Our test centres move drinks cans, bottles and small boxes between benches, and staff now carry them by hand.
We want a robot to fetch them: a self-driving base that carries a six-axis collaborative arm with a three-finger gripper.

1. Volume is 50 a year. The aim for build cost is 35,000 euros each.
2. It lifts 2.5 kg at the fingertips from benches up to 900 mm high, as far as 850 mm out from the arm's upright axis.
3. It grips items up to 130 mm wide, most of them 66 mm cans, and keeps hold of them if power fails.
4. With the base parked, the arm returns to a taught place within 1 mm.
5. With the arm folded, the robot is at most 950 mm long and 700 mm wide, counting everything that sticks out. It weighs at most 160 kg, for our tail lifts.
6. It drives at 0.8 m/s on hall floors, and keeps driving when one wheel crosses a hollow 10 mm deep.
7. One charge lasts three hours of mixed work.
8. The top is a flat load deck, no more than 450 mm above the floor. Our fixtures bolt to it with M6 screws on a 50 mm square pitch. Drinks get spilled, and nothing may drip through the fixing points onto the electrics.
9. The arm ends in the standard tool face ISO 9409-1-50-4-M6, so that we can change grippers. A USB camera with a 1/4-20 thread rides beside the gripper and watches it.
10. One long side works against the benches. Staff must reach an emergency stop from the other long side and from both ends.
11. After a stop the arm must not drop, and one person must be able to free somebody who is trapped.
12. It works indoors, with trained staff watching it.

## Design

## What 2.5 kg on a far bench asks

The shoulder axis stands 508 mm above the floor. An item on a 900 mm bench is gripped about 450 mm above that axis. With the hand slanted 30° down to clear the bench, the first wrist axis then stands 534 mm out and 514 mm up, which is 741 mm from the shoulder. An upper arm of 408 mm and a forearm of 376 mm give 784 mm. The grip point lies 306 mm beyond the last wrist joint's centre.

I estimate 8.5 kg for the upper arm, 3.7 kg for the forearm, 3.2 kg for the wrist links and 2.8 kg for hand and camera.

- **At the brief's 850 mm, hand level:** 9.81 × (8.5×0.22 + 3.7×0.50 + 3.2×0.55 + 2.8×0.71 + 2.5×0.85) = 94 N m at the shoulder.
- **At 850 mm, hand pointing down at a low bench:** 9.81 × (8.5×0.22 + 3.7×0.62 + 3.2×0.80 + 2.8×0.85 + 2.5×0.85) = 110 N m.
- **Stretched level, 1,090 mm:** the same sum gives 120 N m.

## Staying upright with the arm out

The robot is estimated at 125 kg, or 1,251 N with its payload. The two driven wheels carry 240 N each and four casters the other 771 N. The casters stand 310 mm from the middle lengthwise and 165 mm sideways. Their trail is only 20 mm, so their stance never falls below 145 mm a side.

- **Sideways, at the brief's reach:** 110 N m toward the benches, less 287 N of arm and load standing 25 mm to the far side, makes 103 N m. The casters hold 771 × 0.145 = 112 N m at worst.
- **Sideways, at full stretch:** up to 127 N m, toward the far side, can lift the opposite casters. The base then leans until the opposite wheel hangs on its stop, where 1,011 × 0.145 + 240 × 0.23 = 202 N m, less about 20 N m for the lean, holds it.

| Choice | Taken | Rival | Why the rival loses |
|---|---|---|---|
| Arm's place | near the middle | 300 mm toward one end | 110 + 287×0.3 + 60 N m of braking = 256; the casters hold 771×0.29 = 224 |
| Driven wheels | each on a sprung arm | fixed to the chassis | a 10 mm hollow leaves the wheel in the air |
| Joint reducers | strain wave | planetary, 5 arc minutes of play | 1.2 mm of play at 850 mm |
| Finger drive | self-locking worm | spur gears | need a brake in each finger |
| Joint drives | two sizes | one for each axis | six sets of parts at 50 a year |
| Housings | sand castings | die castings | tooling for 50 to 150 a year breaks the cost aim |

## Wheels that keep their grip

Each 170 mm hub-motor wheel hangs on a trailing arm 220 mm long, with about 14 mm of bump and 15 mm of droop. The spring gives 3.7 N/mm at the wheel. Over a 10 mm hollow, 240 − 37 = 203 N remain. At a friction of 0.7 that passes 142 N, more than the motor's rated pull of 9 N m / 0.085 m = 106 N.

The arms share one fixed pivot bar but turn freely on it, so one wheel's hollow does not unload the other.

## Six joints from two drives

| Axis | Needs, N m | Rated / peak, N m |
|---|---|---|
| Base | 118 turns about 10 kg m² at 12 rad/s² | 118 / 200 |
| Shoulder | 110; 120 at full stretch | 118 / 200 |
| Elbow | 52 | 118 / 200 |
| Wrist 1 | 15 | 22 / 34 |
| Wrist 2 | 12 | 22 / 34 |
| Wrist 3 | 2.5, with the load 100 mm off axis | 22 / 34 |
| Wheel, at 1.5 m/s² | 8.1; 9.1 if the robot weighs 141 kg | 9 / 24 |

The large motor gives 0.11 N m/A × 12 A × 120 = 158 N m before losses; at 75% that is the rated 118. Its reducer takes 204 N m at peak. At 200 N m the upper tube, 84 mm outside and 74 inside, sees 200,000 / 23,100 = 9 MPa. The base joint's crossed-roller bearing takes the 120 N m as a tilting moment, and up to 240 N m if the shoulder brake closes on a moving arm. That also exceeds the reducer's 204 N m, so the supplier must confirm both.

Each joint stacks output bearing, reducer, motor, brake, drive board and two encoders round a hollow shaft. The large brake holds 2 × 120 = 240 N m.

## A hand that holds without power

A gear motor turns a worm and a 24-tooth wheel in each finger. A crank and two links then push the fingertip, and a side link keeps the pads parallel. If an object stops the first phalanx, the knee folds and the tip curls round it.

The rated 3 N m at the crank gives 33 N at the pads. A friction of 0.6 on both sides lifts 40 N, against 24.5 N of load. Swung upward at 12 rad/s², 850 mm out, 2.5 kg pulls 50 N, so heavy items must be gripped with 6 N m, inside the drive's peak: 80 N. The worm's lead angle is 4.8°, so it locks at any friction above about 0.08.

A worm that locks without power would also hold a caught hand. So each worm has a 2 mm hexagon socket in its outer end, reached through the finger's hollow outer pivot. At the drive's peak of 6.4 N m the wheel presses 6,400 / 12 = 533 N on the thread. At a friction of 0.17 a key winds it open with 533 × 6 × tan 5.5° = 310 N mm, which is 6 N on a 50 mm key, and the motor's drag comes on top. Two turns take a finger from a can to fully open. The key is to hang on a ring with the key switch's key; neither it nor the ring is in the model yet.

One small actuator swings the paired fingers through a yoke. The yoke slides on an 8 mm post, which keeps side loads off the actuator.

## Pieces

| Pieces | Material | Process, and what it asks |
|---|---|---|
| Chassis | S235 | laser, fold, saw, weld; deck pads faced afterwards in one set-up |
| Covers, scanner shelves | DC01, 2 mm | laser; corners rolled |
| Deck plate | 6061, 12 mm | mill; fixing threads 7.5 mm deep and blind; only the gland's M20 thread and the deck frame's eight M4 threads go through, and those M4 screws go in with thread sealant |
| Joint housings, elbow bend | A356 | sand cast on a core, then milled; walls of 4 to 4.5 mm |
| Arm tubes | 6061 | turn |
| Output flanges, motor cases | C45 large, 6061 small | turn, drill |
| Rotor shafts, worms | 42CrMo4 | turn, grind; the worms' key sockets broached |
| Push links, phalanges | 7075 | mill |
| Worm wheels | phosphor bronze | turn, then ball mill |
| Caps, bands, palm shell | PA12 | laser sintering; no moulds |

Motors, reducers, bearings, brakes, casters, battery, scanners and cased electronics are bought.

## Wires and the stop circuit

Power and a CAN pair run through the hollow joints from board to board. Each wire has its own 4.6 mm plug, which passes the smallest lined bore of 7.4 mm. The gripper's leads and the camera cable run outside, in slack loops behind the upper arm.

Apart from the power button, the controls sit on the side away from the benches, with a further stop button in each end wall. A stop brakes the motors first; after 0.4 s two contactors in series cut the 48 V and the spring brakes close. To free somebody, a key switch selects the wheels or one axis, and a hold-to-run button opens only the brakes chosen.

## Building and servicing it

The chassis is welded and its pads faced. Running gear and casters go in from below. The battery slides along the floor from the rear and is lifted into place. Scanner shelves slide in from the ends, and electronics go on from above, the computers' drawer from the rear, before the covers.

Upper tube, shoulder joint and base joint are joined on the bench, because a driver can't reach all their ring screws later. Elbow, forearm, wrist and hand follow. The power board's fuses lie behind the front hatch, and both computers pull out on a drawer behind the rear one.

## Check against the brief

The robot must not go out before the safety-rated scanners and the arm's joint stops or safety-rated limits, named under the weak spots, are in and its contact forces have been measured.

| Need | Verdict |
|---|---|
| Cost | not costed, so the parts must still be priced against the 35,000 euros; two drive sizes, sand castings, folded sheet and printed covers serve it, but safety-rated scanners add to it |
| 2.5 kg at 850 mm | to be tested: 110 of 118 N m at the shoulder and 103 of 112 at the casters, both on estimated masses |
| 130 mm items, grip without power | 155 mm opening met; worm locking to be tested under vibration |
| 1 mm repeat | to be tested |
| Size | met: 853 × 614 mm over antennas, buttons and key; about 880 mm long if the folded arm's camera points forward |
| 160 kg | estimate 125 kg, but it may come nearer 141; to be weighed |
| 0.8 m/s, 10 mm hollow | met for the driven wheels: 1.0 m/s, 15 mm of droop; a caster in the hollow to be tested |
| Three hours | 1,440 Wh at an assumed 350 W is four hours; to be tested |
| Deck | height and threads met, keeping spills out not yet: 400 mm high, M6 at 50 mm, blind; the camera cable's hole has a low split gland, and the leads' flush rubber sleeve is filled with silicone sealant once both wires are through, as plain rubber sleeves would let a spill run down inside; the arm's adapter plate, over a 36 mm cable hole, and the 0.5 mm gap round the deck plate have no seal in the model yet, and both need one |
| Tool face, camera | face and thread met; view to be tested: the finger pads lie about 45° off the camera's line, so its hinge tilts 45°; a webcam sees about 22° to that side, and with a tilt of 15° it would reach only 15 + 22 = 37° |
| Stops, no drop, release | stops are on the far side and both ends as asked, but only 312 to 327 mm above the floor, where ISO 13850 advises at least 600, so raised buttons have to be worked out; holding, and release of arm and wheels, to be tested; a hand caught in the fingers is freed by a key in each worm's outer end, at about 310 N mm plus the motor's drag, and that effort is to be tested too |

**Weak spots**

- At full stretch the shoulder slightly exceeds its rating, and the base may lean. The controller therefore holds the loaded arm to 850 mm, and to 700 mm toward the far side. There 850 mm would put 110 + 7 = 117 N m on casters that hold 112; 700 mm puts 9.81 × (8.5×0.22 + 3.7×0.62 + 3.2×0.65 + 2.8×0.70 + 2.5×0.70) + 7 = 105 N m on them.
- A shoulder brake that stops a fast sideways move can rock the base, so the arm must move gently there. Its 240 N m beat the leaning base's 182, so the controller holds the arm's energy of motion there to 1.25 J: that of 10 kg m² at 0.5 rad/s. It can tip the leaning base by at most 1.25 / (182 − 103) = 0.016 rad, or 0.9°, more; this is to be tested. The base creeps at 0.25 m/s while the tool is outside the deck's outline.
- The scanners only map. They are not safety-rated and there is no bumper, so a base that stops by itself for somebody in its way is missed, and the robot relies on the staff who watch it. Safety-rated scanners must replace the mapping ones and work the stop circuit; they cost more, and must scan no more than 200 mm above the floor to find somebody lying there. The present slot is at 263 mm and the floor plate's top at 192, so floor plate and covers must be recut for them. The model doesn't have them yet: their mounts, the recut sheets and the fields they guard are still to be worked out.
- The arm's joint ranges have no hard stops; only the controller limits them. Stops in the joints, or safety-rated limits, must be added before release.
- Nothing yet shows that the arm is gentle enough to work beside people. Its speed and force limits must be worked out, and the contact forces measured, to ISO/TS 15066.
- The outside cables can snag. Guides or a sleeve for their loose loops are still to be designed.

design.py (build123d, millimetres) builds the pieces and their assembly, and ends with product, the parts list, where each made piece names the folder of its shop programs. Its other words: bodies: what moves as one, the first standing still; joins: how the copies of a body hold; joints: a tree, each at 0 in the pose drawn; stops: copies that meet at the end of a range; loops: pins that close a linkage; couples: gears, screws, belts and cables; rolls: how it runs on the floor; springs: their two ends; cables: drawn only; order: each copy with the way it comes from, and how far; show: about six seconds of the product at work; along: threaded on before the wire is fixed; yearly: how many are made in a year; spec: the ratings, loads, sizes and flows of such a product; drives: what moves each axis; tools: tool points with their payload. Part 1 of 5:

FILE: design.py
"""Mobile manipulator: a six-axis collaborative arm with a three-finger gripper on a differential-drive base."""

import math
from collections import defaultdict
from functools import cache
from types import SimpleNamespace as Sizes

from build123d import *


# ---------------------------------------------------------------- base
BODY_LENGTH, BODY_WIDTH, CORNER, SKIN = 800, 576, 30, 2
COVER_Z, SLOT_Z, BAND_Z, SHELL_Z, DECK_Z = 187, 263, 289, 380, 400
SEAM_X, SEAM_GAP, MID_WALL = 326, 0.6, 186
SEAM_SCREWS = [(dx, z) for dx in (-15, 15) for z in (201, 243)]
SKIRT_KNEE, SKIRT_ANKLE, SKIRT_HEM, SKIRT_TUCK = 258, (192, 129), 34, 8
LIGHT_LENGTH, LIGHT_HEIGHT, LIGHT_Z, LIGHT_LEDS = 330, 11, 218, 20
FRAME_LENGTH, FRAME_WIDTH, FRAME_SHEET, FRAME_EDGE, SHELL_EDGE = 700, 476, 3, 2, 1.5
FRAME_SCREWS = [(sx * x, sy * y) for x, y in ((180, 211), (314, 140)) for sx in (-1, 1) for sy in (-1, 1)]
GRID_PITCH, GRID_COLUMNS, GRID_ROWS, GRID_THICK, GRID_LEDGE = 50, 12, 8, 12, 24
GRID_THREAD = 7.5  # the holes are blind, so that nothing drips or drops on the electrics
ARM_X, ARM_Y = -25, 25
ADAPTER, ADAPTER_THICK, CABLE_HOLE = 160, 10, 36
WIRE_HOLE = (125, -125)
DATA_HOLE = (-125, 25)
GLAND = Sizes(d=20, pitch=1.5, thread=10, across=24, high=8)  # a split gland seals this hole; a USB plug passes its thread
ADAPTER_BOLTS = [(ARM_X + dx, ARM_Y + dy) for dx in (-GRID_PITCH, GRID_PITCH) for dy in (-GRID_PITCH, GRID_PITCH)]
ANTENNAS, ANTENNA_Z, ANTENNA_REACH, ANTENNA_LENGTH = (-137, -99), 305, 25, 112
BUTTON_ANGLE, BUTTON_Z, BUTTON_HOLE, BUTTON_NUT = 245, 235, 16, 20
VENT_ANGLE, VENT_Z, VENT_HOLE = 258, 215, 12
PANEL_Z, PANEL_HOLE, PANEL_X = 327, 22, Sizes(stop=250, isolator=120, charge=50, reset=175, release=290, selector=330)  # controls on the far side
END_STOP = (232, 312)  # y and z of a further stop button in each end wall
HATCH = Sizes(width=380, strip=(36, 80, 5), lap=20, screws=(360, 50))  # fuses and power board lie behind the front one, the computers behind the rear one
FLOOR, FLOOR_BEND, TAB_WIDTH, TAB_TOP = 5, 6, 60, 255
POST, RAIL_HIGH, TUBE_WALL, POST_X, RAIL_Y, RAIL_LENGTH = 40, 30, 2, 210, 210, 680
PAD, PAD_THICK, POST_PLAY, POST_PIN = 30, 10, 1.2, 5
DECK_BOLTS = [(x, sy * (RAIL_Y + 1)) for x in (-260, 0, 260) for sy in (-1, 1)]
SHELL_SCREWS = [(sx * x, sy * RAIL_Y) for x in (120, 315) for sx in (-1, 1) for sy in (-1, 1)]
GROMMETS, GROMMET_HOLE = [(ARM_X, sy * 152) for sy in (-1, 1)], 32
SHELF, SHELF_POSTS = 2, [(x, sy * y) for x, y in ((130, 255), (282, 255)) for sy in (-1, 1)]
SHELF_Z = COVER_Z + FLOOR + 69
SCANNER_AT, SCANNER_D, SCANNER_DROP, SCANNER_BOLTS = (340, 200), 76, 18, 40
BATTERY, BATTERY_X, BATTERY_BOLTS, BATTERY_PLUG = (320, 240, 118), -18, (260, 180), (75, 70)  # 48 V 30 Ah
CRADLE = Sizes(sheet=3, bend=4, span=342, width=240, depth=124, flange=32, bolts=100)  # let down to the floor, it passes between the rear casters
BEAM = Sizes(sheet=4, bend=5, span=122, width=424, depth=57, flange=22)
CASTER = Sizes(x=310, y=165, wheel=100, trail=20, plate=(100, 84), bolts=(80, 64))
WHEEL_D, WHEEL_WIDTH, WHEEL_X, WHEEL_Y, AXLE_D = 170, 45, -25, 207, 20
HUB_SCREWS = Sizes(circle=131, count=8)
# Each wheel has a trailing arm that swings by itself, with its own spring, 14 mm of bump and 15 of droop
SWING = Sizes(y=178, thick=25, pivot=(195, 60), boss=22, spring=(-140, 97), seat=14, bump=3.6, droop=4)
TORSION_BAR = Sizes(d=30, seat=25, tight=0.04, proud=0.8, journal=20, play=0.2, screw=8, thread=18)  # the fixed pivot of both arms
PIVOT_BUSH = Sizes(d=24, length=8, flange=28, thick=2)
HANGER = Sizes(sheet=8, bend=10, width=62, leg=48, taper=(70, 110), flange=52, bolts=44, reach=40)  # a driver reaches its bolts past the torsion bar
# The casters carry two thirds of the weight and keep the base level; their short trail keeps their stance wide however they are swivelled.
SPRING = Sizes(outer=39, wire=3, coils=11, free=167)  # 240 N on each wheel, and still 180 N at full droop
# Units on the electronics tray: centre, then length, width and height
UNITS = {
    "Arm controller": ((-225, -90), (220, 150, 70)),
    "Computer": ((-225, 90), (200, 150, 55)),
    "Router": ((ARM_X, -76), (56, 80, 26)),
    "Inertial unit": ((ARM_X, 80), (40, 30, 16)),
    "Wheel driver": ((135, -125), (150, 97, 31)),
    "Converter 24 V": ((305, -115), (159, 98, 38)),
    "Converter 12 V": ((130, 20), (100, 70, 30)),
    "Safety relay": ((125, 135), (114, 70, 23)),
    "First contactor": ((225, 140), (60, 45, 58)),
    "Second contactor": ((295, 140), (60, 45, 58)),
    "Precharge resistor": ((360, 140), (30, 50, 16)),
    "Precharge relay": ((355, 81), (40, 20, 25)),
    "Release converter": ((202, 0), (40, 80, 25)),
}
DRAWER = Sizes(x=(-394, -84), width=332, sheet=3, stud=(-100, 110), screw=(-384, 40), units=("Arm controller", "Computer"))  # it pulls out through the rear hatch
POWER_BOARD = Sizes(at=(305, 12), size=(160, 90), holes=(150, 80), lift=10)
BOARD = 1.6

# ---------------------------------------------------------------- arm
SHOULDER_HEIGHT, SHOULDER_OFFSET, UPPER_ARM, ELBOW_OFFSET, FOREARM, WRIST_OFFSET, FLANGE_REACH = 98.5, 140.5, 408, 121.5, 376, 102.5, 94
UPPER_ARM_ANGLE, FOREARM_ANGLE, WRIST_ANGLE, WRIST_ROLL, TOOL_TURN = 119.4, -2.6, -2.2, -1.5, 4
JOINT_RANGE = 175
WALL, SLANT, JOINT_GAP, BLEND, COVER_WALL = 4, 23, 0.5, 4, 2.5
CAP_ANGLES = (60, 180, 300)

# The drives, measured from the housing's front face; the output rings have the bolt circles of size 25 and 17 reducer units
LARGE = Sizes(
    name="Large", ratio=120, speed=150, rated=118, peak=200,
    ring=11, ring_screw=4, ring_count=16, ring_dowel=(5, 10), spigot_wall=8, socket_floor=-2,
    bearing=(28, 95, 15), race=66, count=8, screw=4, outer_circle=83, outer_length=20, out_screw=8, out_circle=42, out_length=18,
    web_end=38, pilot=67, spline=85, spline_circle=75, spline_end=47, cup=62, boss=40, boss_thick=6, tie_length=60, tie_angle=22.5, dowels=(11.25, 191.25),
    ball=(30, 42, 7), shaft_seal=36, stator=68, stator_bore=44, stator_length=22, rotor_bore=32, collar=35,
    nose_seal=(24, 32, 4), gear_seat=26, land=28, flat=0.8, ring_seat=26, shaft_bore=22, tube=21, tube_bore=17, tail_ball=(20, 27, 4), bus_angle=180, lead_angle=90, brake_angle=270, wire=2.6, lead=2.2,
    brake=56, brake_hub=36, brake_circle=47, brake_screw=3, posts=(45, 135, 225, 315), encoder=42, board=86, socket_r=31, arch=7.5)
SMALL = Sizes(
    name="Small", ratio=100, speed=180, rated=22, peak=34,
    ring=8, ring_screw=3, ring_count=8, ring_dowel=(3, 8), spigot_wall=6, socket_floor=-1,
    bearing=(16, 70, 12), race=41.5, count=6, screw=3, outer_circle=57, outer_length=16, out_screw=5, out_circle=27, out_length=14,
    web_end=31, pilot=48, spline=60, spline_circle=54, spline_end=38, cup=43, boss=27, boss_thick=5, tie_length=50, tie_angle=30, dowels=(),
    ball=(17, 26, 5), shaft_seal=22, stator=48, stator_bore=29, stator_length=16, rotor_bore=19, collar=21,
    nose_seal=(14, 20, 3), gear_seat=15, land=16, flat=0.4, ring_seat=15, shaft_bore=11.8, tube=11, tube_bore=8, tail_ball=(10, 15, 3), bus_angle=225, lead_angle=120, brake_angle=272, wire=2.2, lead=2.6,
    brake=40, brake_hub=22, brake_circle=33, brake_screw=2.5, posts=(60, 180, 300), encoder=28, board=68, socket_r=23, arch=9.6)
POST_STUD, SPLINE_DOWEL, DOWEL_OUT, LINER, GLUE_GAP, SHIM, END_FLOAT, TUBE_FLAT = 5, 3, 4, 0.3, 0.04, 0.5, 0.05, 0.5
BEARING_Z, BRAKE_LENGTH, POST_LENGTH, ENCODER_RING, ENCODER_HUB, READ_HEAD, AIR_GAP, SUPPORT_LEG, SUPPORT_RING = 4, 11, 17, 2.5, 0.4, 2, 0.5, 5.4, 3
CIRCLIPS = {10: Sizes(groove=9.6, thick=1, wide=1.8), 15: Sizes(groove=14.3, thick=1, wide=2.2), 20: Sizes(groove=19, thick=1.2, wide=2.6), 26: Sizes(groove=24.9, thick=1.2, wide=3.1)}  # DIN 471
for d in (LARGE, SMALL):
    d.web_z = BEARING_Z + d.bearing[2]
    d.gear_end = d.spline_end - 2
    d.gear_z = d.web_end - 2
    d.front_ball = d.spline_end + 4
    d.stator_z = d.front_ball + d.ball[2] + 1
    d.rear_ball = d.stator_z + d.stator_length + 1
    d.case_end = d.rear_ball + 1.5
    d.brake_z = d.rear_ball + d.ball[2] + 2
    d.board_z = d.brake_z + POST_LENGTH
    d.motor_ring = d.board_z - READ_HEAD - AIR_GAP - ENCODER_RING
    d.joint_ring = d.board_z + BOARD + READ_HEAD + AIR_GAP
    d.tail_z = d.joint_ring + ENCODER_RING + ENCODER_HUB
    d.tail_clip = d.tail_z + d.tail_ball[2]
    d.tube_end = d.tail_clip + CIRCLIPS[d.tail_ball[0]].thick + 1.8

# The housings: diameter, the port's height, diameter and shoulder, the slanted rim above the port, the cap; then the port's spigot and the output's seal
SHOULDER = Sizes(name="Shoulder", drive=LARGE, d=116, port_z=66, port_d=113, shoulder=63, rim=37, cap_z=137, cap_high=13, cap_circle=98, spigot=98, seal=(103, 110))
ELBOW = Sizes(name="Elbow", drive=LARGE, d=103, port_z=60, port_d=100, shoulder=59, rim=31, cap_z=118, cap_high=11, cap_circle=86, spigot=84, seal=(89, 95))
WRIST = Sizes(name="Wrist", drive=SMALL, d=85, port_z=47, port_d=82, shoulder=47, rim=27, cap_z=99, cap_high=12, cap_circle=70, spigot=68, seal=(73, 79))
FOOT = Sizes(d=160, flange=13, counterbore=6, circle=140, angle=15, high=SHOULDER_HEIGHT - SHOULDER.port_z - JOINT_GAP - LARGE.ring)
UPPER_TUBE = Sizes(d=84, bore=74, length=UPPER_ARM - SHOULDER.shoulder - ELBOW.shoulder)
BEND = Sizes(d=102, high=ELBOW_OFFSET - ELBOW.port_z - JOINT_GAP - LARGE.ring, reach=54, lap=25, nose=56, bore=46)
LAP_SCREWS = (30, -30, -90)  # on the far side and underneath, they clock the forearm tube and back its bond
FORE_TUBE = Sizes(d=66, bore=54, collar=76, length=FOREARM - BEND.reach - WRIST.shoulder)
TIE_WIDTH, UPPER_TIE, FORE_TIES, LOOM_D, DATA_D = 3.6, 126, (95, 252), 12, 6

# ---------------------------------------------------------------- hand, measured along the tool axis from the centre of the wrist
TOOL_Z, TOOL_POCKET_Z, TOOL_BAND_Z = WRIST.port_z + JOINT_GAP + SMALL.ring, 70, 73
TOOL_FACE = Sizes(d=63, pilot=31.5, circle=50, screw=6, dowel=6)  # ISO 9409-1-50-4-M6
COUPLING = Sizes(d=82, web=7, end=112, socket=70, screw_z=106.5, count=6)
NECK = Sizes(d=98, end=118, bore=50, inside=76, windows=(38, 52), circle=87, screw=42.5, dowel=54.5, sink=5.5, sill=126, notch=24)
RIM_SCREWS = Sizes(angles=(30, 150), z=121, wall=6)
BRACKET = Sizes(z=78, thick=6, reach=133, width=42, rail=9, slot_end=79, camera_x=98, tripod=6.35)  # 1/4-20 UNC
CAMERA = Sizes(foot=(56, 40, 15), hinge=(153, 112), head=(30, 92, 24), head_at=(177, 126))
PALM = Sizes(x=134, y=126, corner=22, wall=2.5, top_z=114, deck_z=157, deck=6, face=102, face_thick=5, face_end=185, rib=(14, 20), end=200, plate=5)
FINGER_Y, FINGER_X, FINGER_Z, PINCH = 44, 38, 197, 10
PROXIMAL, MEDIAL, DISTAL, FINGER_HALF, PAD_FACE, PAD_RUBBER, WEB_FACE = 57, 38, 38, 15.5, 11, 3, 5
KNUCKLE_HALF, SLOT_HALF, BLADE, LINK_WIDTH, EYE, SIDE_PLAY = 12, 7.5, 4, 10, 4, 0.2
CRANK, CRANK_ANGLE, SIDE_ARM, ROCKER_PINS, DISTAL_PIN = 28, 15, 14, ((12, -3), (17, 5)), (12, 0)
TIP_Z, CURL, CHIN, DISTAL_HUB, FINGER_PAD, PALM_PAD = 14, 60, 4, 5.5, (23, 20), (110, 26)
FINGER_SPRING = Sizes(outer=4, wire=0.6, coils=36, free=29)
KNEE_SPRING = Sizes(outer=4, wire=0.5, coils=60, free=37)  # weaker than the tip's, so that the knee folds first
SIDE_LINK = Sizes(thick=3, shoe=(10, 7), play=0.2, slide=12, boss=7.5, pin=11, head=9.5)
PIN, LINK_PIN, MAIN_PIN, GUIDE_POST, RUNNING = 3, 4, 5, 8, 0.05
PIN_SEAT, LINK_SEAT, MAIN_SEAT, POST_SEAT = 2.98, 3.98, 4.98, 7.98  # reamed for a press fit on m6 dowels
WORM = Sizes(module=1, pitch_d=12, teeth=24, length=16, cone=(5.2, 7.5), face=8, rim=27, pressure=20, backlash=0.1, journal=4, key_r=7, screw_z=-9.5, bore_end=-4.5, socket=2, socket_deep=3)
WORM_CENTRES = (WORM.pitch_d + WORM.module * WORM.teeth) / 2
FINGER_MOTOR = Sizes(d=20, length=46, shaft=4, shaft_length=12, flat=1.5, face=-17)
THRUST_BEARING = (4, 9, 4)  # F4-9M
SLEEVE, TRUNNION, BUSH_WALL, LUG, LUG_EYE, LUG_PIN, LEAD_HOLE = 24, 8, 0.5, 18, 5.5, 12, 10
SPREAD = Sizes(y=40, d=22, length=34, rod=8, nut=13, screws=30, post_y=28.5, open=15)
YOKE = Sizes(width=45, thick=6, high=22, hub=15, sink=12)
BRIDGE = Sizes(width=23, z=(194, 202.5), tenon=4, lip=2.2, screw_x=8, screw_z=197)
HAND_BOARD = Sizes(size=(84, 48), holes=(76, 34), drop=8, reach=16)
HAND_SOCKET, HAND_SUPPLY = (-41, -40, 110), (-35, -7)
CAN_D, CAN_LENGTH, CAN_Z = 66.2, 116, 268

# ---------------------------------------------------------------- standard parts
SOCKET_HIGH, LEAD_SOCKET = 6, (5, 8)
# A power socket hangs under its board; each of its three plugs goes in from above, and is slim enough to be threaded through a joint.
POWER_SOCKET = Sizes(body=(5.4, 16.4, 10), pitch=5.5, hole=4, pin=3, plug=4.6)
PITCH = {2.5: 0.45, 3: 0.5, 4: 0.7, 5: 0.8, 6: 1, 8: 1.25, 10: 1.5, 16: 2}
CLEARANCE = {2.5: 2.9, 3: 3.4, 4: 4.5, 5: 5.5, 6: 6.6, 8: 9, 10: 11}
CAP_HEAD = {2.5: 4.5, 3: 5.5, 4: 7, 5: 8.5, 6: 10, 8: 13, 10: 16}
HEX_KEY = {2.5: 2, 3: 2.5, 4: 3, 5: 4, 6: 5, 8: 6, 10: 8}
WELD_NUTS = {3: Sizes(across=7.5, high=3, hole=4.5, pilot=0.55), 4: Sizes(across=9, high=3.5, hole=6, pilot=0.65), 8: Sizes(across=14, high=6.5, hole=10.5, pilot=0.9)}  # DIN 929
RIVET_NUT = Sizes(d=7, head=8.2, length=11)  # M5
SMA = Sizes(d=6.35, pitch=0.706, hole=6.8)  # 1/4-36 UNS
SUNK_HEAD, SUNK, LEAD_IN = 2.24, 0.2, 0.3
FIT, SPIGOT_FIT, BOND_PLAY = 0.03, 0.05, 0.1  # so much smaller than its bore are a pilot, a spigot, and a bonded spigot
ON, UNDER = (Align.CENTER, Align.CENTER, Align.MIN), (Align.CENTER, Align.CENTER, Align.MAX)
X, Y, Z = Vector(1, 0, 0), Vector(0, 1, 0), Vector(0, 0, 1)


# ================================================================ features
def polar(r, angle):
    return r * math.cos(math.radians(angle)), r * math.sin(math.radians(angle))


def turned_by(point, angle):
    c, s = polar(1, angle)
    return point[0] * c - point[1] * s, point[0] * s + point[1] * c


def corners(length, width):
    return [(sx * length / 2, sy * width / 2) for sx in (-1, 1) for sy in (-1, 1)]


def frame(origin, z_dir, x_dir=None):
    return Location(Plane(origin=origin, x_dir=x_dir, z_dir=z_dir))


def bolt_circle(d, count, z, start=0, way=1):
    """Places on a circle of diameter d, looking up (way 1) or down (way -1)."""
    return [frame((*polar(d / 2, start + 360 * k / count), z), Z * way) for k in range(count)]


def radial(d, count, z):
    """Places round a cylinder of diameter d, looking outward."""
    return [frame((*polar(d / 2, a), z), (*polar(1, a), 0), Z) for a in (360 * (k + 0.5) / count for k in range(count))]


def outline(points, plane=Plane.XY):
    """A sketch through points; a third number chamfers that corner, or rounds it if negative."""
    with BuildSketch(plane) as sketch:
        with BuildLine():
            Polyline(*[p[:2] for p in points], close=True)
        make_face()
        for x, y, size in (p for p in points if len(p) > 2):
            corner = sketch.vertices().sort_by_distance((x, y, 0))[0]
            chamfer(corner, size) if size > 0 else fillet(corner, -size)
    return sketch.sketch


def lathe_section(points):
    """The half section of a round piece, from (diameter, z) corners."""
    return outline([(p[0] / 2, *p[1:]) for p in points], Plane.XZ)


def eyes(circles, plane=Plane.XY):
    """The outline drawn taut round circles (x, y, radius), given counter-clockwise."""
    tangents = []
    for (ax, ay, ar), (bx, by, br) in zip(circles, circles[1:] + circles[:1]):
        out = math.degrees(math.atan2(by - ay, bx - ax) - math.acos((ar - br) / math.hypot(bx - ax, by - ay)))
        tangents.append((Vector(ax, ay) + polar(ar, out), Vector(bx, by) + polar(br, out)))
    with BuildSketch(plane) as sketch:
        with BuildLine():
            for (start, end), (following, _) in zip(tangents, tangents[1:] + tangents[:1]):
                Line(start, end)
                TangentArc(end, following, tangent=end - start)
        make_face()
    return sketch.sketch


def strip(points, thick, bend, plane=Plane.XY):
    """The section of sheet bent at right angles, from the corners of its middle line and the inside radius."""
    ways = [(Vector(b) - Vector(a)).normalized() for a, b in zip(points, points[1:])]
    sides = {1: [], -1: []}
    for point, before, after in zip(points, ways[:1] + ways, ways + ways[-1:]):
        turn = round(before.cross(after).Z)
        left = Z.cross(before + after if turn else after)
        for side, found in sides.items():
            corner = Vector(point) + left * (side * thick / 2)
            found.append((corner.X, corner.Y, -bend - thick * (turn != side)) if turn else (corner.X, corner.Y))
    return outline(sides[1] + sides[-1][::-1], plane)


def rod(d, z0, z1, mode=Mode.ADD):
    with Locations((0, 0, z0)):
        Cylinder(d / 2, z1 - z0, align=ON, mode=mode)


def block(x, y, z, mode=Mode.ADD):
    with Locations((min(x), min(y), min(z))):
        Box(abs(x[1] - x[0]), abs(y[1] - y[0]), abs(z[1] - z[0]), align=Align.MIN, mode=mode)


def drilled(d, depth, above=0):
    rod(d, -depth, above, Mode.SUBTRACT)


def pointed(d, depth):
    """A dowel's blind hole, which ends in the drill's point."""
    add(revolve(lathe_section([(0, -depth - 0.3 * d), (d, -depth), (d, 0), (0, 0)]), Axis.Z, mode=Mode.PRIVATE), mode=Mode.SUBTRACT)


def tapped(d, depth):
    """A blind thread, drilled three pitches deeper."""
    drilled(d, depth)
    drilled(round(d - PITCH[d], 2), depth + 3 * PITCH[d])


def countersunk(d, depth):
    top, hole = SUNK_HEAD * d + 2 * SUNK + 0.2, CLEARANCE[d]
    add(revolve(lathe_section([(0, -depth), (hole, -depth), (hole, 0.1 - (top - hole) / 2), (top, 0.1), (0, 0.1)]), Axis.Z, mode=Mode.PRIVATE), mode=Mode.SUBTRACT)


def led_in(d, depth, lead=LEAD_IN):
    """A bore with a chamfered mouth."""
    add(revolve(lathe_section([(0, -depth), (d, -depth), (d, -lead), (d + 2 * lead, 0), (0, 0)]), Axis.Z, mode=Mode.PRIVATE), mode=Mode.SUBTRACT)


def counterbored(d, sink, depth):
    drilled(CLEARANCE[d], depth)
    drilled(CAP_HEAD[d] + 1, sink)


def hexagon(across, z0, z1, mode=Mode.ADD):
    extrude(outline([polar(across / math.sqrt(3), 60 * k) for k in range(6)], Plane.XY.offset(z0)), z1 - z0, dir=Z, mode=mode)


def across_x(sketch, x0, x1, mode=Mode.ADD):
    """Extrudes a side view (y, z) from x0 to x1."""
    extrude(Pos(x0, 0, 0) * sketch, x1 - x0, dir=X, mode=mode)


# ================================================================ standard parts
def make_cap_screw(d, length):
    with BuildPart() as screw:
        revolve(lathe_section([(0, -length), (d, -length, 0.12 * d), (d, 0), (CAP_HEAD[d], 0), (CAP_HEAD[d], d, 0.1 * d), (0, d)]), Axis.Z)
        hexagon(HEX_KEY[d], 0.45 * d, d, Mode.SUBTRACT)
    return screw.part


def make_button_screw(d, length):
    with BuildPart() as screw:
        revolve(lathe_section([(0, -length), (d, -length, 0.12 * d), (d, 0), (1.9 * d, 0), (1.9 * d, 0.08 * d), (1.5 * d, 0.4 * d, -0.6 * d), (0.8 * d, 0.55 * d), (0, 0.55 * d)]), Axis.Z)
        hexagon(0.6 * d, 0.2 * d, d, Mode.SUBTRACT)
    return screw.part


def make_sunk_screw(d, length):
    with BuildPart() as screw:
        revolve(lathe_section([(0, -length), (d, -length, 0.1 * d), (d, -(SUNK_HEAD - 1) * d / 2), (SUNK_HEAD * d, 0), (0, 0)]), Axis.Z)
        hexagon(0.62 * d, -0.44 * d, 0, Mode.SUBTRACT)
    return screw.part


def make_set_screw(d, length):
    with BuildPart() as screw:
        revolve(lathe_section([(0, -length), (d, -length, 0.12 * d), (d, 0), (0, 0)]), Axis.Z)
        hexagon(d / 2, -0.5 * d, 0, Mode.SUBTRACT)
    return screw.part


def make_dowel(d, length):
    with BuildPart() as pin:
        rod(d, 0, length)
        chamfer(pin.edges().filter_by(GeomType.CIRCLE), 0.1 * d)
    return pin.part


def make_ring(bore, outside, width):
    """Washers, bushes, seals, inserts and other plain rings, standing on z = 0."""
    with BuildPart() as ring:
        rod(outside, 0, width)
        rod(bore, 0, width, Mode.SUBTRACT)
    return ring.part


def make_flanged_bush(bore, outside, length, flange, thick=1):
    """Its flange lies under z = 0."""
    with BuildPart() as bush:
        revolve(lathe_section([(bore, -thick, 0.3), (flange, -thick), (flange, 0), (outside, 0), (outside, length), (bore, length, 0.3)]), Axis.Z)
    return bush.part


def make_circlip(d):
    c = CIRCLIPS[d]
    with BuildPart() as clip:
        add(make_ring(c.groove, c.groove + 2 * c.wide, c.thick))
        block((0, d), (-d / 10, d / 10), (0, c.thick), Mode.SUBTRACT)
    return clip.part


def circlip_groove(d, z0, z1):
    add(Pos(0, 0, z0) * make_ring(CIRCLIPS[d].groove, d + 1, z1 - z0), mode=Mode.SUBTRACT)


def make_insert():
    with BuildPart() as insert:
        rod(4, -4, 0)
        drilled(3, 4)
    return insert.part


def make_nut(d, across, high):
    with BuildPart() as nut:
        hexagon(across, 0, high)
        rod(d, 0, high, Mode.SUBTRACT)
    return nut.part


def make_weld_nut(d):
    """Its pilot centres it in the sheet's hole."""
    w = WELD_NUTS[d]
    with BuildPart() as nut:
        hexagon(w.across, 0, w.high)
        rod(w.hole - 0.06, -w.pilot, 0)
        rod(d, -w.pilot, w.high, Mode.SUBTRACT)
    return nut.part


def make_d_ring(bore, outside, width, flat):
    """A hub whose bore has a flat toward x."""
    with BuildPart() as ring:
        add(make_ring(bore, outside, width))
        block((bore / 2 - flat, bore / 2), (-bore / 3, bore / 3), (0, width))
    return ring.part


def rivet_nut_section(bore):
    n = RIVET_NUT
    return lathe_section([(bore, 0), (n.head, 0), (n.d, (n.d - n.head) / 2), (n.d, -n.length), (bore, -n.length)])


def make_rivet_nut():
    with BuildPart() as nut:
        revolve(rivet_nut_section(5), Axis.Z)
    return nut.part


def make_standoff(d, across, length, stud):
    """A hexagon pillar on z = 0, tapped at the top; below it has a stud, or is tapped too."""
    with BuildPart() as pillar:
        hexagon(across, 0, length)
        if stud:
            rod(d, -stud, 0)
        else:
            rod(d, 0, 3 * d, Mode.SUBTRACT)
        with Locations((0, 0, length)):
            drilled(d, min(3 * d, length - 1))
    return pillar.part


def make_inner_ring(bore, outside, width):
    land, track = bore + 0.32 * (outside - bore), bore + 0.18 * (outside - bore)
    with BuildPart() as ring:
        revolve(lathe_section([(bore, 0), (land, 0), (land, 0.3 * width), (track, 0.3 * width), (track, 0.7 * width), (land, 0.7 * width), (land, width), (bore, width)]), Axis.Z)
    return ring.part


def make_outer_ring(bore, outside, width):
    """With its shields, and the row of balls that runs in the inner ring's track."""
    shield, rim, balls = bore + 0.34 * (outside - bore), outside - 0.32 * (outside - bore), bore + 0.18 * (outside - bore) + 0.04
    low, high = 0.3 * width + 0.02, 0.7 * width - 0.02
    with BuildPart() as ring:
        revolve(lathe_section([
            (shield, 0.3), (rim, 0.3), (rim, 0), (outside, 0), (outside, width), (rim, width), (rim, width - 0.3), (shield, width - 0.3), (shield, high), (balls, high), (balls, low), (shield, low)]), Axis.Z)
    return ring.part

# ================================================================ joint modules
# A module's z runs from its front face to its cap; its port points along x.
def port_frame(h):
    return frame((h.shoulder, 0, h.port_z), X, Z)


def rim_plane(h, lift=0):
    return Plane(origin=(0, 0, h.port_z + h.rim + lift), x_dir=Y, z_dir=(*polar(1, 90 + SLANT)[:1], 0, polar(1, 90 + SLANT)[1]))


def spigot_length(d):
    return d.ring + JOINT_GAP + d.socket_floor - 0.2


def spigot_bore(h):
    return h.spigot - 2 * h.drive.spigot_wall


def spigot_section(h):
    """Corners of a spigot that stands on z = 0, from its root to its bore."""
    tip = spigot_length(h.drive)
    return [(h.spigot - SPIGOT_FIT, 0), (h.spigot - SPIGOT_FIT, tip, 0.5), (spigot_bore(h), tip)]


def ring_dowels(h, z, way=1):
    """Two dowels, pressed into a spigot's end, slip into the output flange and clock it; the ring of sunk screws carries the torque."""
    return bolt_circle(h.spigot - h.drive.spigot_wall, 2, z, way=way)


def spigot_holes(h, at, dowels=True):
    """The ring of threads in the spigot that stands on that place, and its dowels' holes."""
    d = h.drive
    with Locations(*[at * p for p in ring_screws(d, h.spigot)]):
        drilled(d.ring_screw, d.spigot_wall + 1)
    if dowels:
        with Locations(*[at * p for p in ring_dowels(h, spigot_length(d))]):
            pointed(d.ring_dowel[0], d.ring_dowel[1] - DOWEL_OUT + 1)


@cache
def tee(d, port_d, port_z, front, rear, reach):
    """Two crossing barrels with a blend between them."""
    with BuildPart() as barrels:
        rod(d, front - 20, rear + 20)
        with Locations(frame((0, 0, port_z), X, Y)):
            rod(port_d, 0, reach + 20)
        fillet([e for e in barrels.edges() if e.geom_type not in (GeomType.LINE, GeomType.CIRCLE)], BLEND)
        block((-d, reach), (-d, d), (front, rear), Mode.INTERSECT)
    return barrels.part


def housing_room(h, stock=0):
    """What the core leaves hollow behind the web."""
    d = h.drive
    with BuildPart() as room:
        rod(h.d - 2 * WALL, d.web_end + stock, h.cap_z + 40)
        with Locations(frame((0, 0, h.port_z), X, Y)):
            rod(h.port_d - 2 * WALL, 0, h.shoulder - WALL - 1)
        split(bisect_by=Plane.XY.offset(d.web_end + stock), keep=Keep.TOP)
        with Locations(port_frame(h)):
            rod(spigot_bore(h), -WALL - 3, d.ring + 30)
    return room.part


def dowel_places(d, z):
    """In the large joints two dowels take the circular spline's torque off its screws."""
    return [Pos(*polar(d.spline_circle / 2, a), z) for a in d.dowels]


def make_housing(h):
    d = h.drive
    with BuildPart() as housing:
        add(tee(h.d, h.port_d, h.port_z, 0, h.cap_z, h.shoulder))
        split(bisect_by=rim_plane(h), keep=Keep.BOTTOM)
        with Locations(port_frame(h)):
            add(revolve(lathe_section([(spigot_bore(h), 0), *spigot_section(h)]), Axis.Z, mode=Mode.PRIVATE))
        add(housing_room(h), mode=Mode.SUBTRACT)
        with Locations(Rot(180, 0, 0)):
            led_in(h.seal[1], BEARING_Z, 0.5)
            with Locations((0, 0, -BEARING_Z)):
                led_in(d.bearing[1], d.bearing[2], 0.5) if h.seal[1] > d.bearing[1] else drilled(d.bearing[1], d.bearing[2])
        rod(d.pilot, d.web_z, d.web_end, Mode.SUBTRACT)
        with Locations(*bolt_circle(d.outer_circle, d.count, d.web_z, way=-1)):
            tapped(d.screw, 2.75 * d.screw)
        with Locations(*bolt_circle(d.spline_circle, d.count, d.web_end, d.tie_angle)):
            drilled(d.screw, d.web_end - d.web_z)
        for at in dowel_places(d, d.web_end):
            with Locations(at):
                drilled(SPLINE_DOWEL, d.web_end - d.web_z)
        spigot_holes(h, port_frame(h), dowels=h is not ELBOW)
    return housing.part


def make_band(h):
    """The wedge between the slanted rim and the cap, with a bead outside and a locating lip inside."""
    inside, lip = h.d - 2 * COVER_WALL, h.d - 2 * WALL - 1.6
    with BuildPart() as band:
        for outer, inner, low, high in ((h.d + 0.4, inside, 0, h.d), (h.d + 2.4, inside, 0, 4), (inside + 1, lip - 3, 0, 3), (lip, lip - 3, -3, 1)):
            with BuildPart(mode=Mode.PRIVATE) as layer:
                rod(outer, 0, h.cap_z)
                rod(inner, 0, h.cap_z, Mode.SUBTRACT)
                if inner < inside:
                    block((h.d / 5, h.d), (-h.d, h.d), (0, h.cap_z), Mode.SUBTRACT)
                    with Locations(*cap_bolts(h, 0)):
                        rod(8.8, 0, h.cap_z, Mode.SUBTRACT)
                split(bisect_by=rim_plane(h, low), keep=Keep.TOP)
                if high < h.d:
                    split(bisect_by=rim_plane(h, high), keep=Keep.BOTTOM)
            add(layer.part)
    return band.part


def cap_bolts(h, z):
    return [Pos(*polar(h.cap_circle / 2, a), z) for a in CAP_ANGLES]


def make_cap(h):
    rim, top, lip = h.d + 3, h.cap_high, h.d - 2 * COVER_WALL - 0.5
    with BuildPart() as cap:
        revolve(lathe_section([(0, top), (rim - 22, top - 0.4, -12), (rim - 3, top - 3.5, -3), (rim - 2, 3.5), (rim, 3.2, -1), (rim, 0, -0.8), (lip, 0), (lip, -2), (0, -2)]), Axis.Z)
        with BuildPart(mode=Mode.SUBTRACT):
            revolve(lathe_section([(0, -2), (lip - 3, -2), (lip - 3, top - 5.6), (rim - 24, top - COVER_WALL - 0.2), (0, top - COVER_WALL)]), Axis.Z)
            with Locations(*cap_bolts(h, 0)):
                rod(10, 0, top, Mode.SUBTRACT)  # the bosses run up into the roof, and close the screws' wells
        block((h.d / 2 - 10, h.d), (-20, 20), (-3, 0), Mode.SUBTRACT)  # the cables pass here
        block((0, lip / 2 - 0.5), (-6, 6), (0, 4), Mode.SUBTRACT)
        with Locations(*cap_bolts(h, 0)):
            rod(9, -2, 0, Mode.SUBTRACT)
            rod(CLEARANCE[3], 0, top, Mode.SUBTRACT)
            rod(6.4, top - 5, top, Mode.SUBTRACT)
    return cap.part


def post_places(d, z):
    return [Pos(*polar(d.spline_circle / 2, a), z) for a in d.posts]


def make_support(h):
    """Cable support: it clamps the drive board, its hub holds the cable tube's bearing, and its bosses take the cap's screws."""
    d = h.drive
    top, boss = SUPPORT_LEG + SUPPORT_RING, h.cap_z - d.board_z - BOARD
    with BuildPart() as support:
        with BuildSketch(Plane.XY.offset(SUPPORT_LEG)):
            Circle(d.spline_circle / 2 + 4.5)
            Circle(d.spline_circle / 2 - 3.5, mode=Mode.SUBTRACT)
            Polygon((0, 0), polar(h.d, -32), polar(h.d, 32), align=None, mode=Mode.SUBTRACT)
            with Locations(*[Rot(0, 0, angle) * Pos(d.socket_r, 0) for _, angle in power_sockets(d)]):
                RectangleRounded(7, POWER_SOCKET.body[1] + 1, 2, mode=Mode.SUBTRACT)
            with Locations(*[Rot(0, 0, angle) * Pos(d.spline_circle / 4, 0) for angle in d.posts]):
                Rectangle(d.spline_circle / 2, 6)
            Circle(d.tail_ball[1] / 2 + 3.5)
            Circle(d.tail_ball[1] / 2 + 0.15, mode=Mode.SUBTRACT)
            for angle in CAP_ANGLES:
                with Locations(Rot(0, 0, angle) * Pos((h.cap_circle + d.spline_circle) / 4, 0)):
                    Rectangle((h.cap_circle - d.spline_circle) / 2, 7)
        extrude(amount=SUPPORT_RING)
        with Locations(*post_places(d, 0)):
            rod(6.6, 0, SUPPORT_LEG)
        with Locations(*cap_bolts(h, 0)):
            rod(8, 1.4, boss)
        with Locations(*post_places(d, top)):
            drilled(CLEARANCE[3], top)
        with Locations(*cap_bolts(h, boss)):
            drilled(4, min(boss, 12))
        with Locations(*[Rot(0, 0, a) * Pos(d.spline_circle / 2 + 0.5, 0, top) for a in (d.bus_angle - 65, d.bus_angle + 55)]):
            Box(2, 4, SUPPORT_RING, align=UNDER, mode=Mode.SUBTRACT)  # slots for the cables' ties
    return support.part


def ring_screws(d, outside, face=0, way=1):
    """They stand beyond the face on which the two modules meet."""
    return radial(outside, d.ring_count, face + way * (d.ring / 2 - 0.5))


def make_output_flange(h):
    """Its rim is thin, so that the short screws draw it tight on the spigot; sealant stops the far ends of the dowels' holes."""
    d, outside, land = h.drive, FLANGE_D[h.name], h.seal[0]
    face, hub_end, clear = -JOINT_GAP - d.ring, BEARING_Z + d.bearing[2] / 2, BEARING_Z - 0.7
    with BuildPart() as flange:
        revolve(lathe_section([
            (h.spigot, face, 0.3), (outside, face, 0.3), (outside, -JOINT_GAP, 0.3), (land, -JOINT_GAP), (land, clear, 0.4), (d.race - 4, clear), (d.race - 4, BEARING_Z),
            (d.bearing[0] - FIT, BEARING_Z), (d.bearing[0] - FIT, hub_end, 0.5), (d.tube, hub_end, 0.4), (d.tube, d.socket_floor + 2), (d.tube_bore, d.socket_floor + 2),
            (d.tube_bore, d.socket_floor, 0.8), (h.spigot, d.socket_floor)]), Axis.Z)
        with Locations(*bolt_circle(d.out_circle, d.count, BEARING_Z)):
            drilled(CLEARANCE[d.out_screw], BEARING_Z - d.socket_floor)
        with Locations(*ring_dowels(h, d.socket_floor, -1)):
            led_in(d.ring_dowel[0] + RUNNING, clear - d.socket_floor)
        with Locations(*ring_screws(d, outside, face)):
            countersunk(d.ring_screw, (outside - h.spigot) / 2 + 1)
    return flange.part


def cable_tube_blank(d, stock=0):
    """stock: what it has to spare before it is ground."""
    start, outside, seat = d.socket_floor + 2, d.tube - GLUE_GAP + min(2 * stock, GLUE_GAP), d.tail_ball[0] - 0.01 + 2 * stock
    with BuildPart() as tube:
        revolve(lathe_section([(d.tube_bore, start), (outside, start, 0.3), (outside, d.joint_ring), (seat, d.joint_ring), (seat, d.tube_end, 0.3), (d.tube_bore, d.tube_end)]), Axis.Z)
    return tube.part


def tube_flat(d):
    """Height over the axis, from and to."""
    return d.tail_ball[0] / 2 - TUBE_FLAT, d.joint_ring, d.tube_end


def encoder_seat(d):
    """It leaves room for the retaining compound: diameter, from and to."""
    return d.tail_ball[0] - FIT, d.joint_ring, d.tail_z


def tube_groove(d):
    return d.tail_clip, d.tail_clip + CIRCLIPS[d.tail_ball[0]].thick + 0.1


def make_cable_tube(d):
    """Carries the cables through the joint, and the output's angle back to its encoder: the ring is bonded against the shoulder that sets its air gap."""
    (high, *span), (seat, start, end) = tube_flat(d), encoder_seat(d)
    with BuildPart() as tube:
        add(cable_tube_blank(d))
        add(Pos(0, 0, start) * make_ring(seat, d.tube + 1, end - start), mode=Mode.SUBTRACT)
        circlip_groove(d.tail_ball[0], *tube_groove(d))
        block((high, d.tube), (-d.tube, d.tube), span, Mode.SUBTRACT)
    return tube.part


def make_joint_encoder_ring(d):
    """Its hub bears on the inner ring of the tube's bearing."""
    bore = d.tail_ball[0]
    with BuildPart() as ring:
        add(make_d_ring(bore, d.encoder, ENCODER_RING, TUBE_FLAT - 0.01))
        add(make_ring(bore, bore + 1.6, ENCODER_RING + ENCODER_HUB))
    return ring.part


def make_tube_liner(d):
    """Keeps the wires off the metal, from the output flange to the far end of the cable tube."""
    return make_ring(d.tube_bore - 2 * LINER, d.tube_bore, d.tube_end - d.socket_floor)


def shaft_groove(d):
    """For the circlip that holds the wave generator against its shoulder."""
    return d.gear_z - CIRCLIPS[d.gear_seat].thick - 0.1, d.gear_z


def shaft_nose(d):
    """From and to: it runs in a lip seal in the flexspline's boss, which keeps the gear's grease out of the hollow shaft."""
    return d.web_z + 0.5, d.gear_z - 3


def rotor_shaft_blank(d, stock=0):
    """stock: what the seats of gear and bearings and the seals' lands have to spare before they are ground."""
    seat, end, shoulder = d.ball[0] + 0.01 + 2 * stock, d.motor_ring + ENCODER_RING, d.stator_z - 1
    gear, brake, land = d.gear_seat - GLUE_GAP + 2 * stock, d.land - GLUE_GAP, d.land + 2 * stock
    nose, (tip, root) = d.nose_seal[0] + 2 * stock, shaft_nose(d)
    with BuildPart() as shaft:
        revolve(lathe_section([
            (d.shaft_bore, tip), (nose, tip, 0.5 + stock), (nose, root), (gear, root, 0.2),
            (gear, d.gear_end), (land, d.gear_end, 0.3), (land, d.front_ball - 0.3), (seat, d.front_ball - 0.3, 0.3), (seat, shoulder),
            (d.collar, shoulder), (d.collar, shoulder + 2), (d.rotor_bore - GLUE_GAP, shoulder + 2), (d.rotor_bore - GLUE_GAP, d.rear_ball, 0.3), (seat, d.rear_ball), (seat, d.brake_z + 1, 0.3),
            (brake, d.brake_z + 1), (brake, d.motor_ring, 0.3), (d.ring_seat - GLUE_GAP, d.motor_ring), (d.ring_seat - GLUE_GAP, end, 0.3), (d.shaft_bore, end)]), Axis.Z)
    return shaft.part


def shaft_flats(d):
    """The flats that turn the wave generator and the brake's hub: height over the axis, from and to."""
    return [((seat - GLUE_GAP) / 2 - d.flat, z0, z1) for seat, z0, z1 in ((d.gear_seat, shaft_nose(d)[1], d.gear_end), (d.land, d.brake_z + 1, d.motor_ring))]


def make_rotor_shaft(d):
    with BuildPart() as shaft:
        add(rotor_shaft_blank(d))
        circlip_groove(d.gear_seat, *shaft_groove(d))
        for high, *span in shaft_flats(d):
            block((high, d.collar), (-d.collar, d.collar), span, Mode.SUBTRACT)
    return shaft.part


def tie_places(d, z):
    return bolt_circle(d.spline_circle, d.count, z, d.tie_angle)


def make_motor_case(d):
    """Holds the stator, the front bearing and the shaft seal."""
    nose, floor = d.spline_end - 1.5, d.stator_z - 1
    with BuildPart() as case:
        revolve(lathe_section([
            (d.shaft_seal, nose, 0.3), (d.pilot - FIT, nose, 0.4), (d.pilot - FIT, d.spline_end), (d.spline, d.spline_end, 0.3), (d.spline, d.case_end, 0.3), (d.stator, d.case_end, 0.4),
            (d.stator, d.stator_z), (d.stator - 4, d.stator_z), (d.stator - 4, floor), (d.ball[1], floor, 0.4), (d.ball[1], d.front_ball), (d.shaft_seal, d.front_ball)]), Axis.Z)
        with Locations(*tie_places(d, d.case_end)):
            drilled(CLEARANCE[d.screw], d.case_end - d.spline_end)
    return case.part


def brake_places(d, z):
    return bolt_circle(d.brake_circle, 3, z, d.lead_angle + 60)


def make_rear_flange(d):
    """A shim on its floor leaves the rotor no more than END_FLOAT between two rigid shoulders."""
    nose, floor, pilot = d.rear_ball - 0.5, d.rear_ball + d.ball[2] + SHIM + END_FLOAT, d.stator - 0.08
    with BuildPart() as flange:
        revolve(lathe_section([
            (d.ball[1], nose, 0.4), (pilot, nose, 0.4), (pilot, d.case_end), (d.spline, d.case_end, 0.3), (d.spline, d.brake_z, 0.3),
            (d.ball[0] + 3, d.brake_z), (d.ball[0] + 3, floor), (d.ball[1], floor)]), Axis.Z)
        with Locations(*tie_places(d, d.brake_z)):
            drilled(CLEARANCE[d.screw], d.brake_z - nose)
        with Locations(*post_places(d, d.brake_z)):
            drilled(3, d.brake_z - nose)
        with Locations(*brake_places(d, d.brake_z)):
            drilled(d.brake_screw, d.brake_z - nose)
        with BuildSketch(Plane.XY.offset(nose)):  # notch for the motor's leads
            with Locations(Rot(0, 0, d.lead_angle) * Pos(d.brake / 2 + 10, 0)):
                SlotOverall(22, 7)
        extrude(amount=d.brake_z - nose, mode=Mode.SUBTRACT)
    return flange.part


def power_sockets(d):
    """Name and angle on a drive board: the bus through the tube, the bus through the port, and a large motor's phases."""
    return [("Power socket", d.bus_angle), ("Power socket", 0)] + [("Power socket", d.lead_angle)] * (d is LARGE)


def socket_poles():
    return [(0, k * POWER_SOCKET.pitch) for k in (-1, 0, 1)]


def make_drive_board(d):
    with BuildPart() as board:
        rod(d.board, 0, BOARD)
        rod(d.tube + 2, 0, BOARD, Mode.SUBTRACT)
        with Locations(*post_places(d, BOARD)):
            drilled(3.2, BOARD)
        with Locations(*[Rot(0, 0, angle) * Pos(d.socket_r + x, y, BOARD) for _, angle in power_sockets(d) for x, y in socket_poles()]):
            drilled(POWER_SOCKET.hole, BOARD)
    return board.part


def make_roller_inner(d):
    """The reducer's output ring; the flexspline comes screwed to its back."""
    with BuildPart() as ring:
        rod(d.race - 0.4, BEARING_Z, d.web_z)
        with Locations(frame((0, 0, BEARING_Z), -Z)):
            led_in(d.bearing[0], d.bearing[2], 0.5)
        with Locations(*bolt_circle(d.out_circle, d.count, BEARING_Z, way=-1)):
            drilled(d.out_screw, d.bearing[2] - 1.5)
    return ring.part


def make_roller_outer(d):
    with BuildPart() as ring:
        rod(d.bearing[1], BEARING_Z, d.web_z)
        rod(d.race, BEARING_Z, d.web_z, Mode.SUBTRACT)
        with Locations(*bolt_circle(d.outer_circle, d.count, BEARING_Z, way=-1)):
            counterbored(d.screw, d.screw + 0.4, d.bearing[2])
    return ring.part

def make_circular_spline(d):
    with BuildPart() as spline:
        revolve(lathe_section([
            (d.cup + 0.4, d.web_end - 3), (d.pilot - FIT, d.web_end - 3, 0.4), (d.pilot - FIT, d.web_end), (d.spline, d.web_end), (d.spline, d.spline_end),
            (d.pilot, d.spline_end), (d.pilot, d.gear_end), (d.cup + 0.4, d.gear_end)]), Axis.Z)
        with Locations(*tie_places(d, d.spline_end)):
            drilled(CLEARANCE[d.screw], d.spline_end - d.web_end)
        for at in dowel_places(d, d.spline_end):
            with Locations(at):
                drilled(SPLINE_DOWEL + RUNNING, d.spline_end - d.web_end)
    return spline.part


def make_flexspline(d):
    z, top, (nose, seal, deep) = d.web_z, d.web_z + d.boss_thick, d.nose_seal
    with BuildPart() as cup:
        revolve(lathe_section([
            (d.tube + 3, z - 3), (d.bearing[0] - FIT, z - 3, 0.4), (d.bearing[0] - FIT, z), (d.boss, z), (d.boss, z + 1.5), (d.cup, z + 1.5), (d.cup, d.gear_end),
            (d.cup - 1.6, d.gear_end), (d.cup - 1.6, z + 2.3), (d.boss, z + 2.3), (d.boss, top),
            (seal, top, 0.3), (seal, top - deep), (nose + 1, top - deep), (nose + 1, z), (d.tube + 3, z)]), Axis.Z)
    return cup.part


def make_wave_generator(d):
    return make_d_ring(d.gear_seat, d.cup - 1.8, d.gear_end - d.gear_z, d.flat)


def make_stator(d):
    with BuildPart() as stator:
        rod(d.stator - 0.05, 0, d.stator_length)
        rod(d.stator_bore, 0, d.stator_length, Mode.SUBTRACT)
    return stator.part


def make_rotor(d):
    return make_ring(d.rotor_bore, d.stator_bore - 1, d.stator_length - 2)


def make_brake(d):
    with BuildPart() as brake:
        rod(d.brake, d.brake_z, d.brake_z + BRAKE_LENGTH)
        rod(d.brake_hub + 0.4, d.brake_z, d.brake_z + BRAKE_LENGTH, Mode.SUBTRACT)
        with Locations(*brake_places(d, d.brake_z + BRAKE_LENGTH)):
            counterbored(d.brake_screw, 4, BRAKE_LENGTH)
    return brake.part


def make_box(length, width, high):
    """Small bought parts that stand on a board."""
    with BuildPart() as box:
        Box(length, width, high, align=ON)
    return box.part


def make_power_socket():
    """The board lies on z = 0; three sleeves come up through it."""
    s = POWER_SOCKET
    with BuildPart() as socket:
        Box(*s.body, align=UNDER)
        with Locations(*socket_poles()):
            rod(s.hole - 0.2, 0, BOARD)
            rod(s.pin, -8, BOARD, Mode.SUBTRACT)
    return socket.part


def make_power_plug():
    d = POWER_SOCKET.plug
    with BuildPart() as plug:
        revolve(lathe_section([(0, -7), (POWER_SOCKET.pin + 0.02, -7, 0.6), (POWER_SOCKET.pin + 0.02, BOARD), (d, BOARD), (d, BOARD + SOCKET_HIGH, 0.5), (0, BOARD + SOCKET_HIGH)]), Axis.Z)
    return plug.part


def make_socket(length, width, high):
    """A board socket with its keyed plug in it."""
    with BuildPart() as socket:
        Box(length, width, high, align=ON)
        block((length / 2, length / 2 + 0.8), (-width / 6, width / 6), (high / 3, high))
    return socket.part


# ================================================================ links
def foot_bolts(z):
    return bolt_circle(FOOT.circle, 4, z, FOOT.angle)


def foot_dowels(z):
    return bolt_circle(FOOT.circle, 2, z, FOOT.angle + 45)


def make_foot():
    top = FOOT.high
    with BuildPart() as foot:
        revolve(lathe_section([
            (spigot_bore(SHOULDER), 0, 0.5), (FOOT.d, 0, 0.5), (FOOT.d, FOOT.flange, 1.5), (SHOULDER.d, FOOT.flange, -2), (SHOULDER.d, top, 0.3),
            *[(p[0], p[1] + top, *p[2:]) for p in spigot_section(SHOULDER)]]), Axis.Z)
        with Locations(*foot_bolts(FOOT.flange)):
            counterbored(8, FOOT.counterbore, FOOT.flange)
        with Locations(*foot_dowels(FOOT.flange)):
            drilled(6 + RUNNING, FOOT.flange)
        spigot_holes(SHOULDER, Pos(0, 0, top))
    return foot.part


def make_adapter_plate():
    with BuildPart() as plate:
        with BuildSketch():
            RectangleRounded(ADAPTER, ADAPTER, 3)
            Circle(PANEL_HOLE / 2 + 0.2, mode=Mode.SUBTRACT)
        extrude(amount=ADAPTER_THICK)
        with Locations(*[(x - ARM_X, y - ARM_Y, ADAPTER_THICK) for x, y in ADAPTER_BOLTS]):
            countersunk(8, ADAPTER_THICK)
        with Locations(*foot_bolts(ADAPTER_THICK)):
            drilled(8, ADAPTER_THICK)
        with Locations(*foot_dowels(ADAPTER_THICK)):
            drilled(6, ADAPTER_THICK)
    return plate.part


def make_upper_tube():
    t, d, ring = UPPER_TUBE, LARGE, LARGE.ring
    low, high, deep = SHOULDER.port_d, ELBOW.port_d, spigot_length(d) + 0.2
    with BuildPart() as tube:
        revolve(lathe_section([
            (SHOULDER.spigot, 0, 0.3), (low, 0, 0.3), (low, ring + 1, 0.5), (low - 6, ring + 1, -2), (low - 7, ring + 8, -3), (t.d + 13, ring + 14, -8), (t.d + 11, ring + 26, -3), (t.d, ring + 50, -30),
            (t.d, t.length - ring - 12, -10), (high - 6, t.length - ring, -2), (high, t.length - ring, 0.5), (high, t.length, 0.3), (ELBOW.spigot, t.length, 0.3),
            (ELBOW.spigot, t.length - deep), (t.bore, t.length - deep), (t.bore, deep), (SHOULDER.spigot, deep)]), Axis.Z)
        for h, face, way in ((SHOULDER, 0, 1), (ELBOW, t.length, -1)):
            with Locations(*ring_screws(d, h.port_d, face, way)):
                countersunk(d.ring_screw, (h.port_d - h.spigot) / 2 + 1)
    return tube.part


# Sections of the elbow bend, by their inner and outer point (x, z).
BEND_ROWS = [((51, 0), (-51, 0)), ((50, 4), (-50, 22)), ((49, 8), (-40, 46)), ((49, 12), (-20, 68)), ((50, 15), (6, 80)), ((52, 16.6), (32, 83))]


@cache
def bend_body(wall=0):
    rows = [*BEND_ROWS, ((BEND.reach, BEND.high - FORE_TUBE.d / 2), (BEND.reach, BEND.high + FORE_TUBE.d / 2))]
    with BuildPart() as body:
        for (xi, zi), (xo, zo) in rows:
            inner, outer = Vector(xi, 0, zi), Vector(xo, 0, zo)
            with BuildSketch(Plane(origin=(inner + outer) / 2, x_dir=inner - outer, z_dir=(inner - outer).cross(Y))):
                Circle((inner - outer).length / 2 - wall)
        loft()
    return body.part


def bend_nose():
    return frame((BEND.reach, 0, BEND.high), X, Z)


def lap_screws(d):
    return [frame((*polar(d / 2, angle), BEND.lap / 2), (*polar(1, angle), 0), Z) for angle in LAP_SCREWS]


def bend_room():
    with BuildPart() as room:
        add(bend_body(WALL + 0.5))
        block((-BEND.d, BEND.reach - 6), (-BEND.d, BEND.d), (6, BEND.d), Mode.INTERSECT)
        rod(spigot_bore(ELBOW), -LARGE.ring - 30, 8)
        with Locations(bend_nose()):
            rod(BEND.bore, -8, BEND.lap + 30)
    return room.part


def make_elbow_bend():
    with BuildPart() as elbow:
        add(bend_body())
        revolve(lathe_section([(0, 0), *[(p[0], -p[1], *p[2:]) for p in spigot_section(ELBOW)[:2]], (0, -spigot_length(LARGE))]), Axis.Z)
        with Locations(bend_nose()):
            add(revolve(lathe_section([(0, 0), (BEND.nose - BOND_PLAY, 0), (BEND.nose - BOND_PLAY, BEND.lap, 0.5), (0, BEND.lap)]), Axis.Z, mode=Mode.PRIVATE))
        add(bend_room(), mode=Mode.SUBTRACT)
        spigot_holes(ELBOW, Rot(180, 0, 0))
        with Locations(*[bend_nose() * at for at in lap_screws(BEND.nose)]):
            drilled(5, (BEND.nose - BEND.bore) / 2 + 1)
    return elbow.part


def make_forearm_tube():
    t, d = FORE_TUBE, SMALL
    collar, floor = t.length - d.ring - 3, t.length - spigot_length(d) - 0.2
    with BuildPart() as tube:
        revolve(lathe_section([
            (BEND.nose, 0, 0.3), (t.d, 0, 0.3), (t.d, collar - 8, -8), (t.collar - 4, collar), (t.collar, collar, 0.5), (t.collar, t.length, 0.3),
            (WRIST.spigot, t.length, 0.3), (WRIST.spigot, floor), (t.bore, floor), (t.bore, BEND.lap + 1), (BEND.nose, BEND.lap + 1)]), Axis.Z)
        with Locations(*ring_screws(d, t.collar, t.length, -1)):
            countersunk(d.ring_screw, (t.collar - WRIST.spigot) / 2 + 1)
        with Locations(*lap_screws(t.d)):
            countersunk(5, (t.d - BEND.nose) / 2 + 1)
    return tube.part


def make_cable_tie(d):
    """Drawn round a tube of diameter d and the loom that lies along it."""
    loom = (d + LOOM_D + DATA_D) / 2
    with BuildPart() as tie:
        extrude(eyes([(0, 0, d / 2 + 1.2), (loom, 0, (LOOM_D + DATA_D) / 2 + 1.2)]), TIE_WIDTH, dir=Z)
        with Locations(Rot(0, 0, 150)):
            block((d / 2, d / 2 + 5), (-3, 3), (-1, TIE_WIDTH + 1))
        extrude(Pos(0, 0, -1) * eyes([(0, 0, d / 2), (loom, 0, (LOOM_D + DATA_D) / 2)]), TIE_WIDTH + 2, dir=Z, mode=Mode.SUBTRACT)
    return tie.part


# ================================================================ tool flange, coupling and camera
# In the hand z runs along the tool axis; the paired fingers are on the side of +y, the camera on the side of +x.
def tool_bolts(z, way=1):
    return bolt_circle(TOOL_FACE.circle, 4, z, 45, way)


TOOL_SPIGOT = Pos(0, 0, TOOL_Z) * Rot(180, 0, 0)


def make_tool_flange():
    f = TOOL_FACE
    with BuildPart() as flange:
        revolve(lathe_section([  # ISO 9409-1-50-4-M6
            (0, FLANGE_REACH - 6), (f.pilot, FLANGE_REACH - 6), (f.pilot, FLANGE_REACH, 0.5), (f.d - FIT, FLANGE_REACH, 0.5), (f.d - FIT, TOOL_BAND_Z), (WRIST.d - 1, TOOL_BAND_Z, 0.3), (WRIST.d - 1, TOOL_Z),
            *[(p[0], TOOL_Z - p[1], *p[2:]) for p in spigot_section(WRIST)], (spigot_bore(WRIST), TOOL_POCKET_Z), (0, TOOL_POCKET_Z)]), Axis.Z)
        with Locations(*tool_bolts(FLANGE_REACH)):
            tapped(f.screw, 11)
        with Locations((f.circle / 2, 0, FLANGE_REACH)):
            drilled(f.dowel, 7)
        spigot_holes(WRIST, TOOL_SPIGOT)
    return flange.part


def coupling_screws(d):
    return [Rot(0, 0, 180 / COUPLING.count) * at for at in radial(d, COUPLING.count, COUPLING.screw_z)]


def coupling_dowel():
    return Pos(0, (COUPLING.d + COUPLING.socket) / 4, COUPLING.end)


def make_coupling():
    c, f, floor = COUPLING, TOOL_FACE, FLANGE_REACH + COUPLING.web
    with BuildPart() as coupling:
        revolve(lathe_section([
            (20, FLANGE_REACH - 4), (f.pilot - FIT, FLANGE_REACH - 4, 0.5), (f.pilot - FIT, FLANGE_REACH), (c.d, FLANGE_REACH, 0.4), (c.d, c.end, 0.4),
            (c.socket, c.end, 0.4), (c.socket, floor), (20, floor)]), Axis.Z)
        with Locations(*tool_bolts(floor)):
            countersunk(f.screw, c.web)
        with Locations((f.circle / 2, 0, floor)):
            drilled(f.dowel + RUNNING, c.web)
        with Locations(coupling_dowel()):
            pointed(3 + RUNNING, 5)
        with Locations(*coupling_screws(c.d)):
            drilled(CLEARANCE[4], (c.d - c.socket) / 2 + 1, 0.1)
    return coupling.part


def make_camera_bracket():
    b = BRACKET
    with BuildPart() as bracket:
        rod(COUPLING.d, TOOL_BAND_Z, FLANGE_REACH)
        with BuildSketch(Plane.XY.offset(b.z)):
            with Locations((b.reach / 2, 0)):
                RectangleRounded(b.reach, b.width, 4)
            with Locations(((b.slot_end + COUPLING.d / 2 + 2) / 2, 0)):
                RectangleRounded(b.slot_end - COUPLING.d / 2 - 2, b.width - 2 * b.rail, 5, mode=Mode.SUBTRACT)
        extrude(amount=b.thick)
        fillet([e for e in bracket.edges().filter_by(Axis.Z) if abs(abs(e.center().Y) - b.width / 2) < 0.01 and e.center().X < COUPLING.d / 2], 5)
        rod(TOOL_FACE.d, TOOL_BAND_Z, FLANGE_REACH, Mode.SUBTRACT)
        with Locations((b.camera_x, 0, b.z + b.thick)):
            drilled(CLEARANCE[6], b.thick)
        with Locations(frame((-COUPLING.d / 2, 0, b.z + 5), -X)):
            drilled(5, 12, 0.1)
    return bracket.part
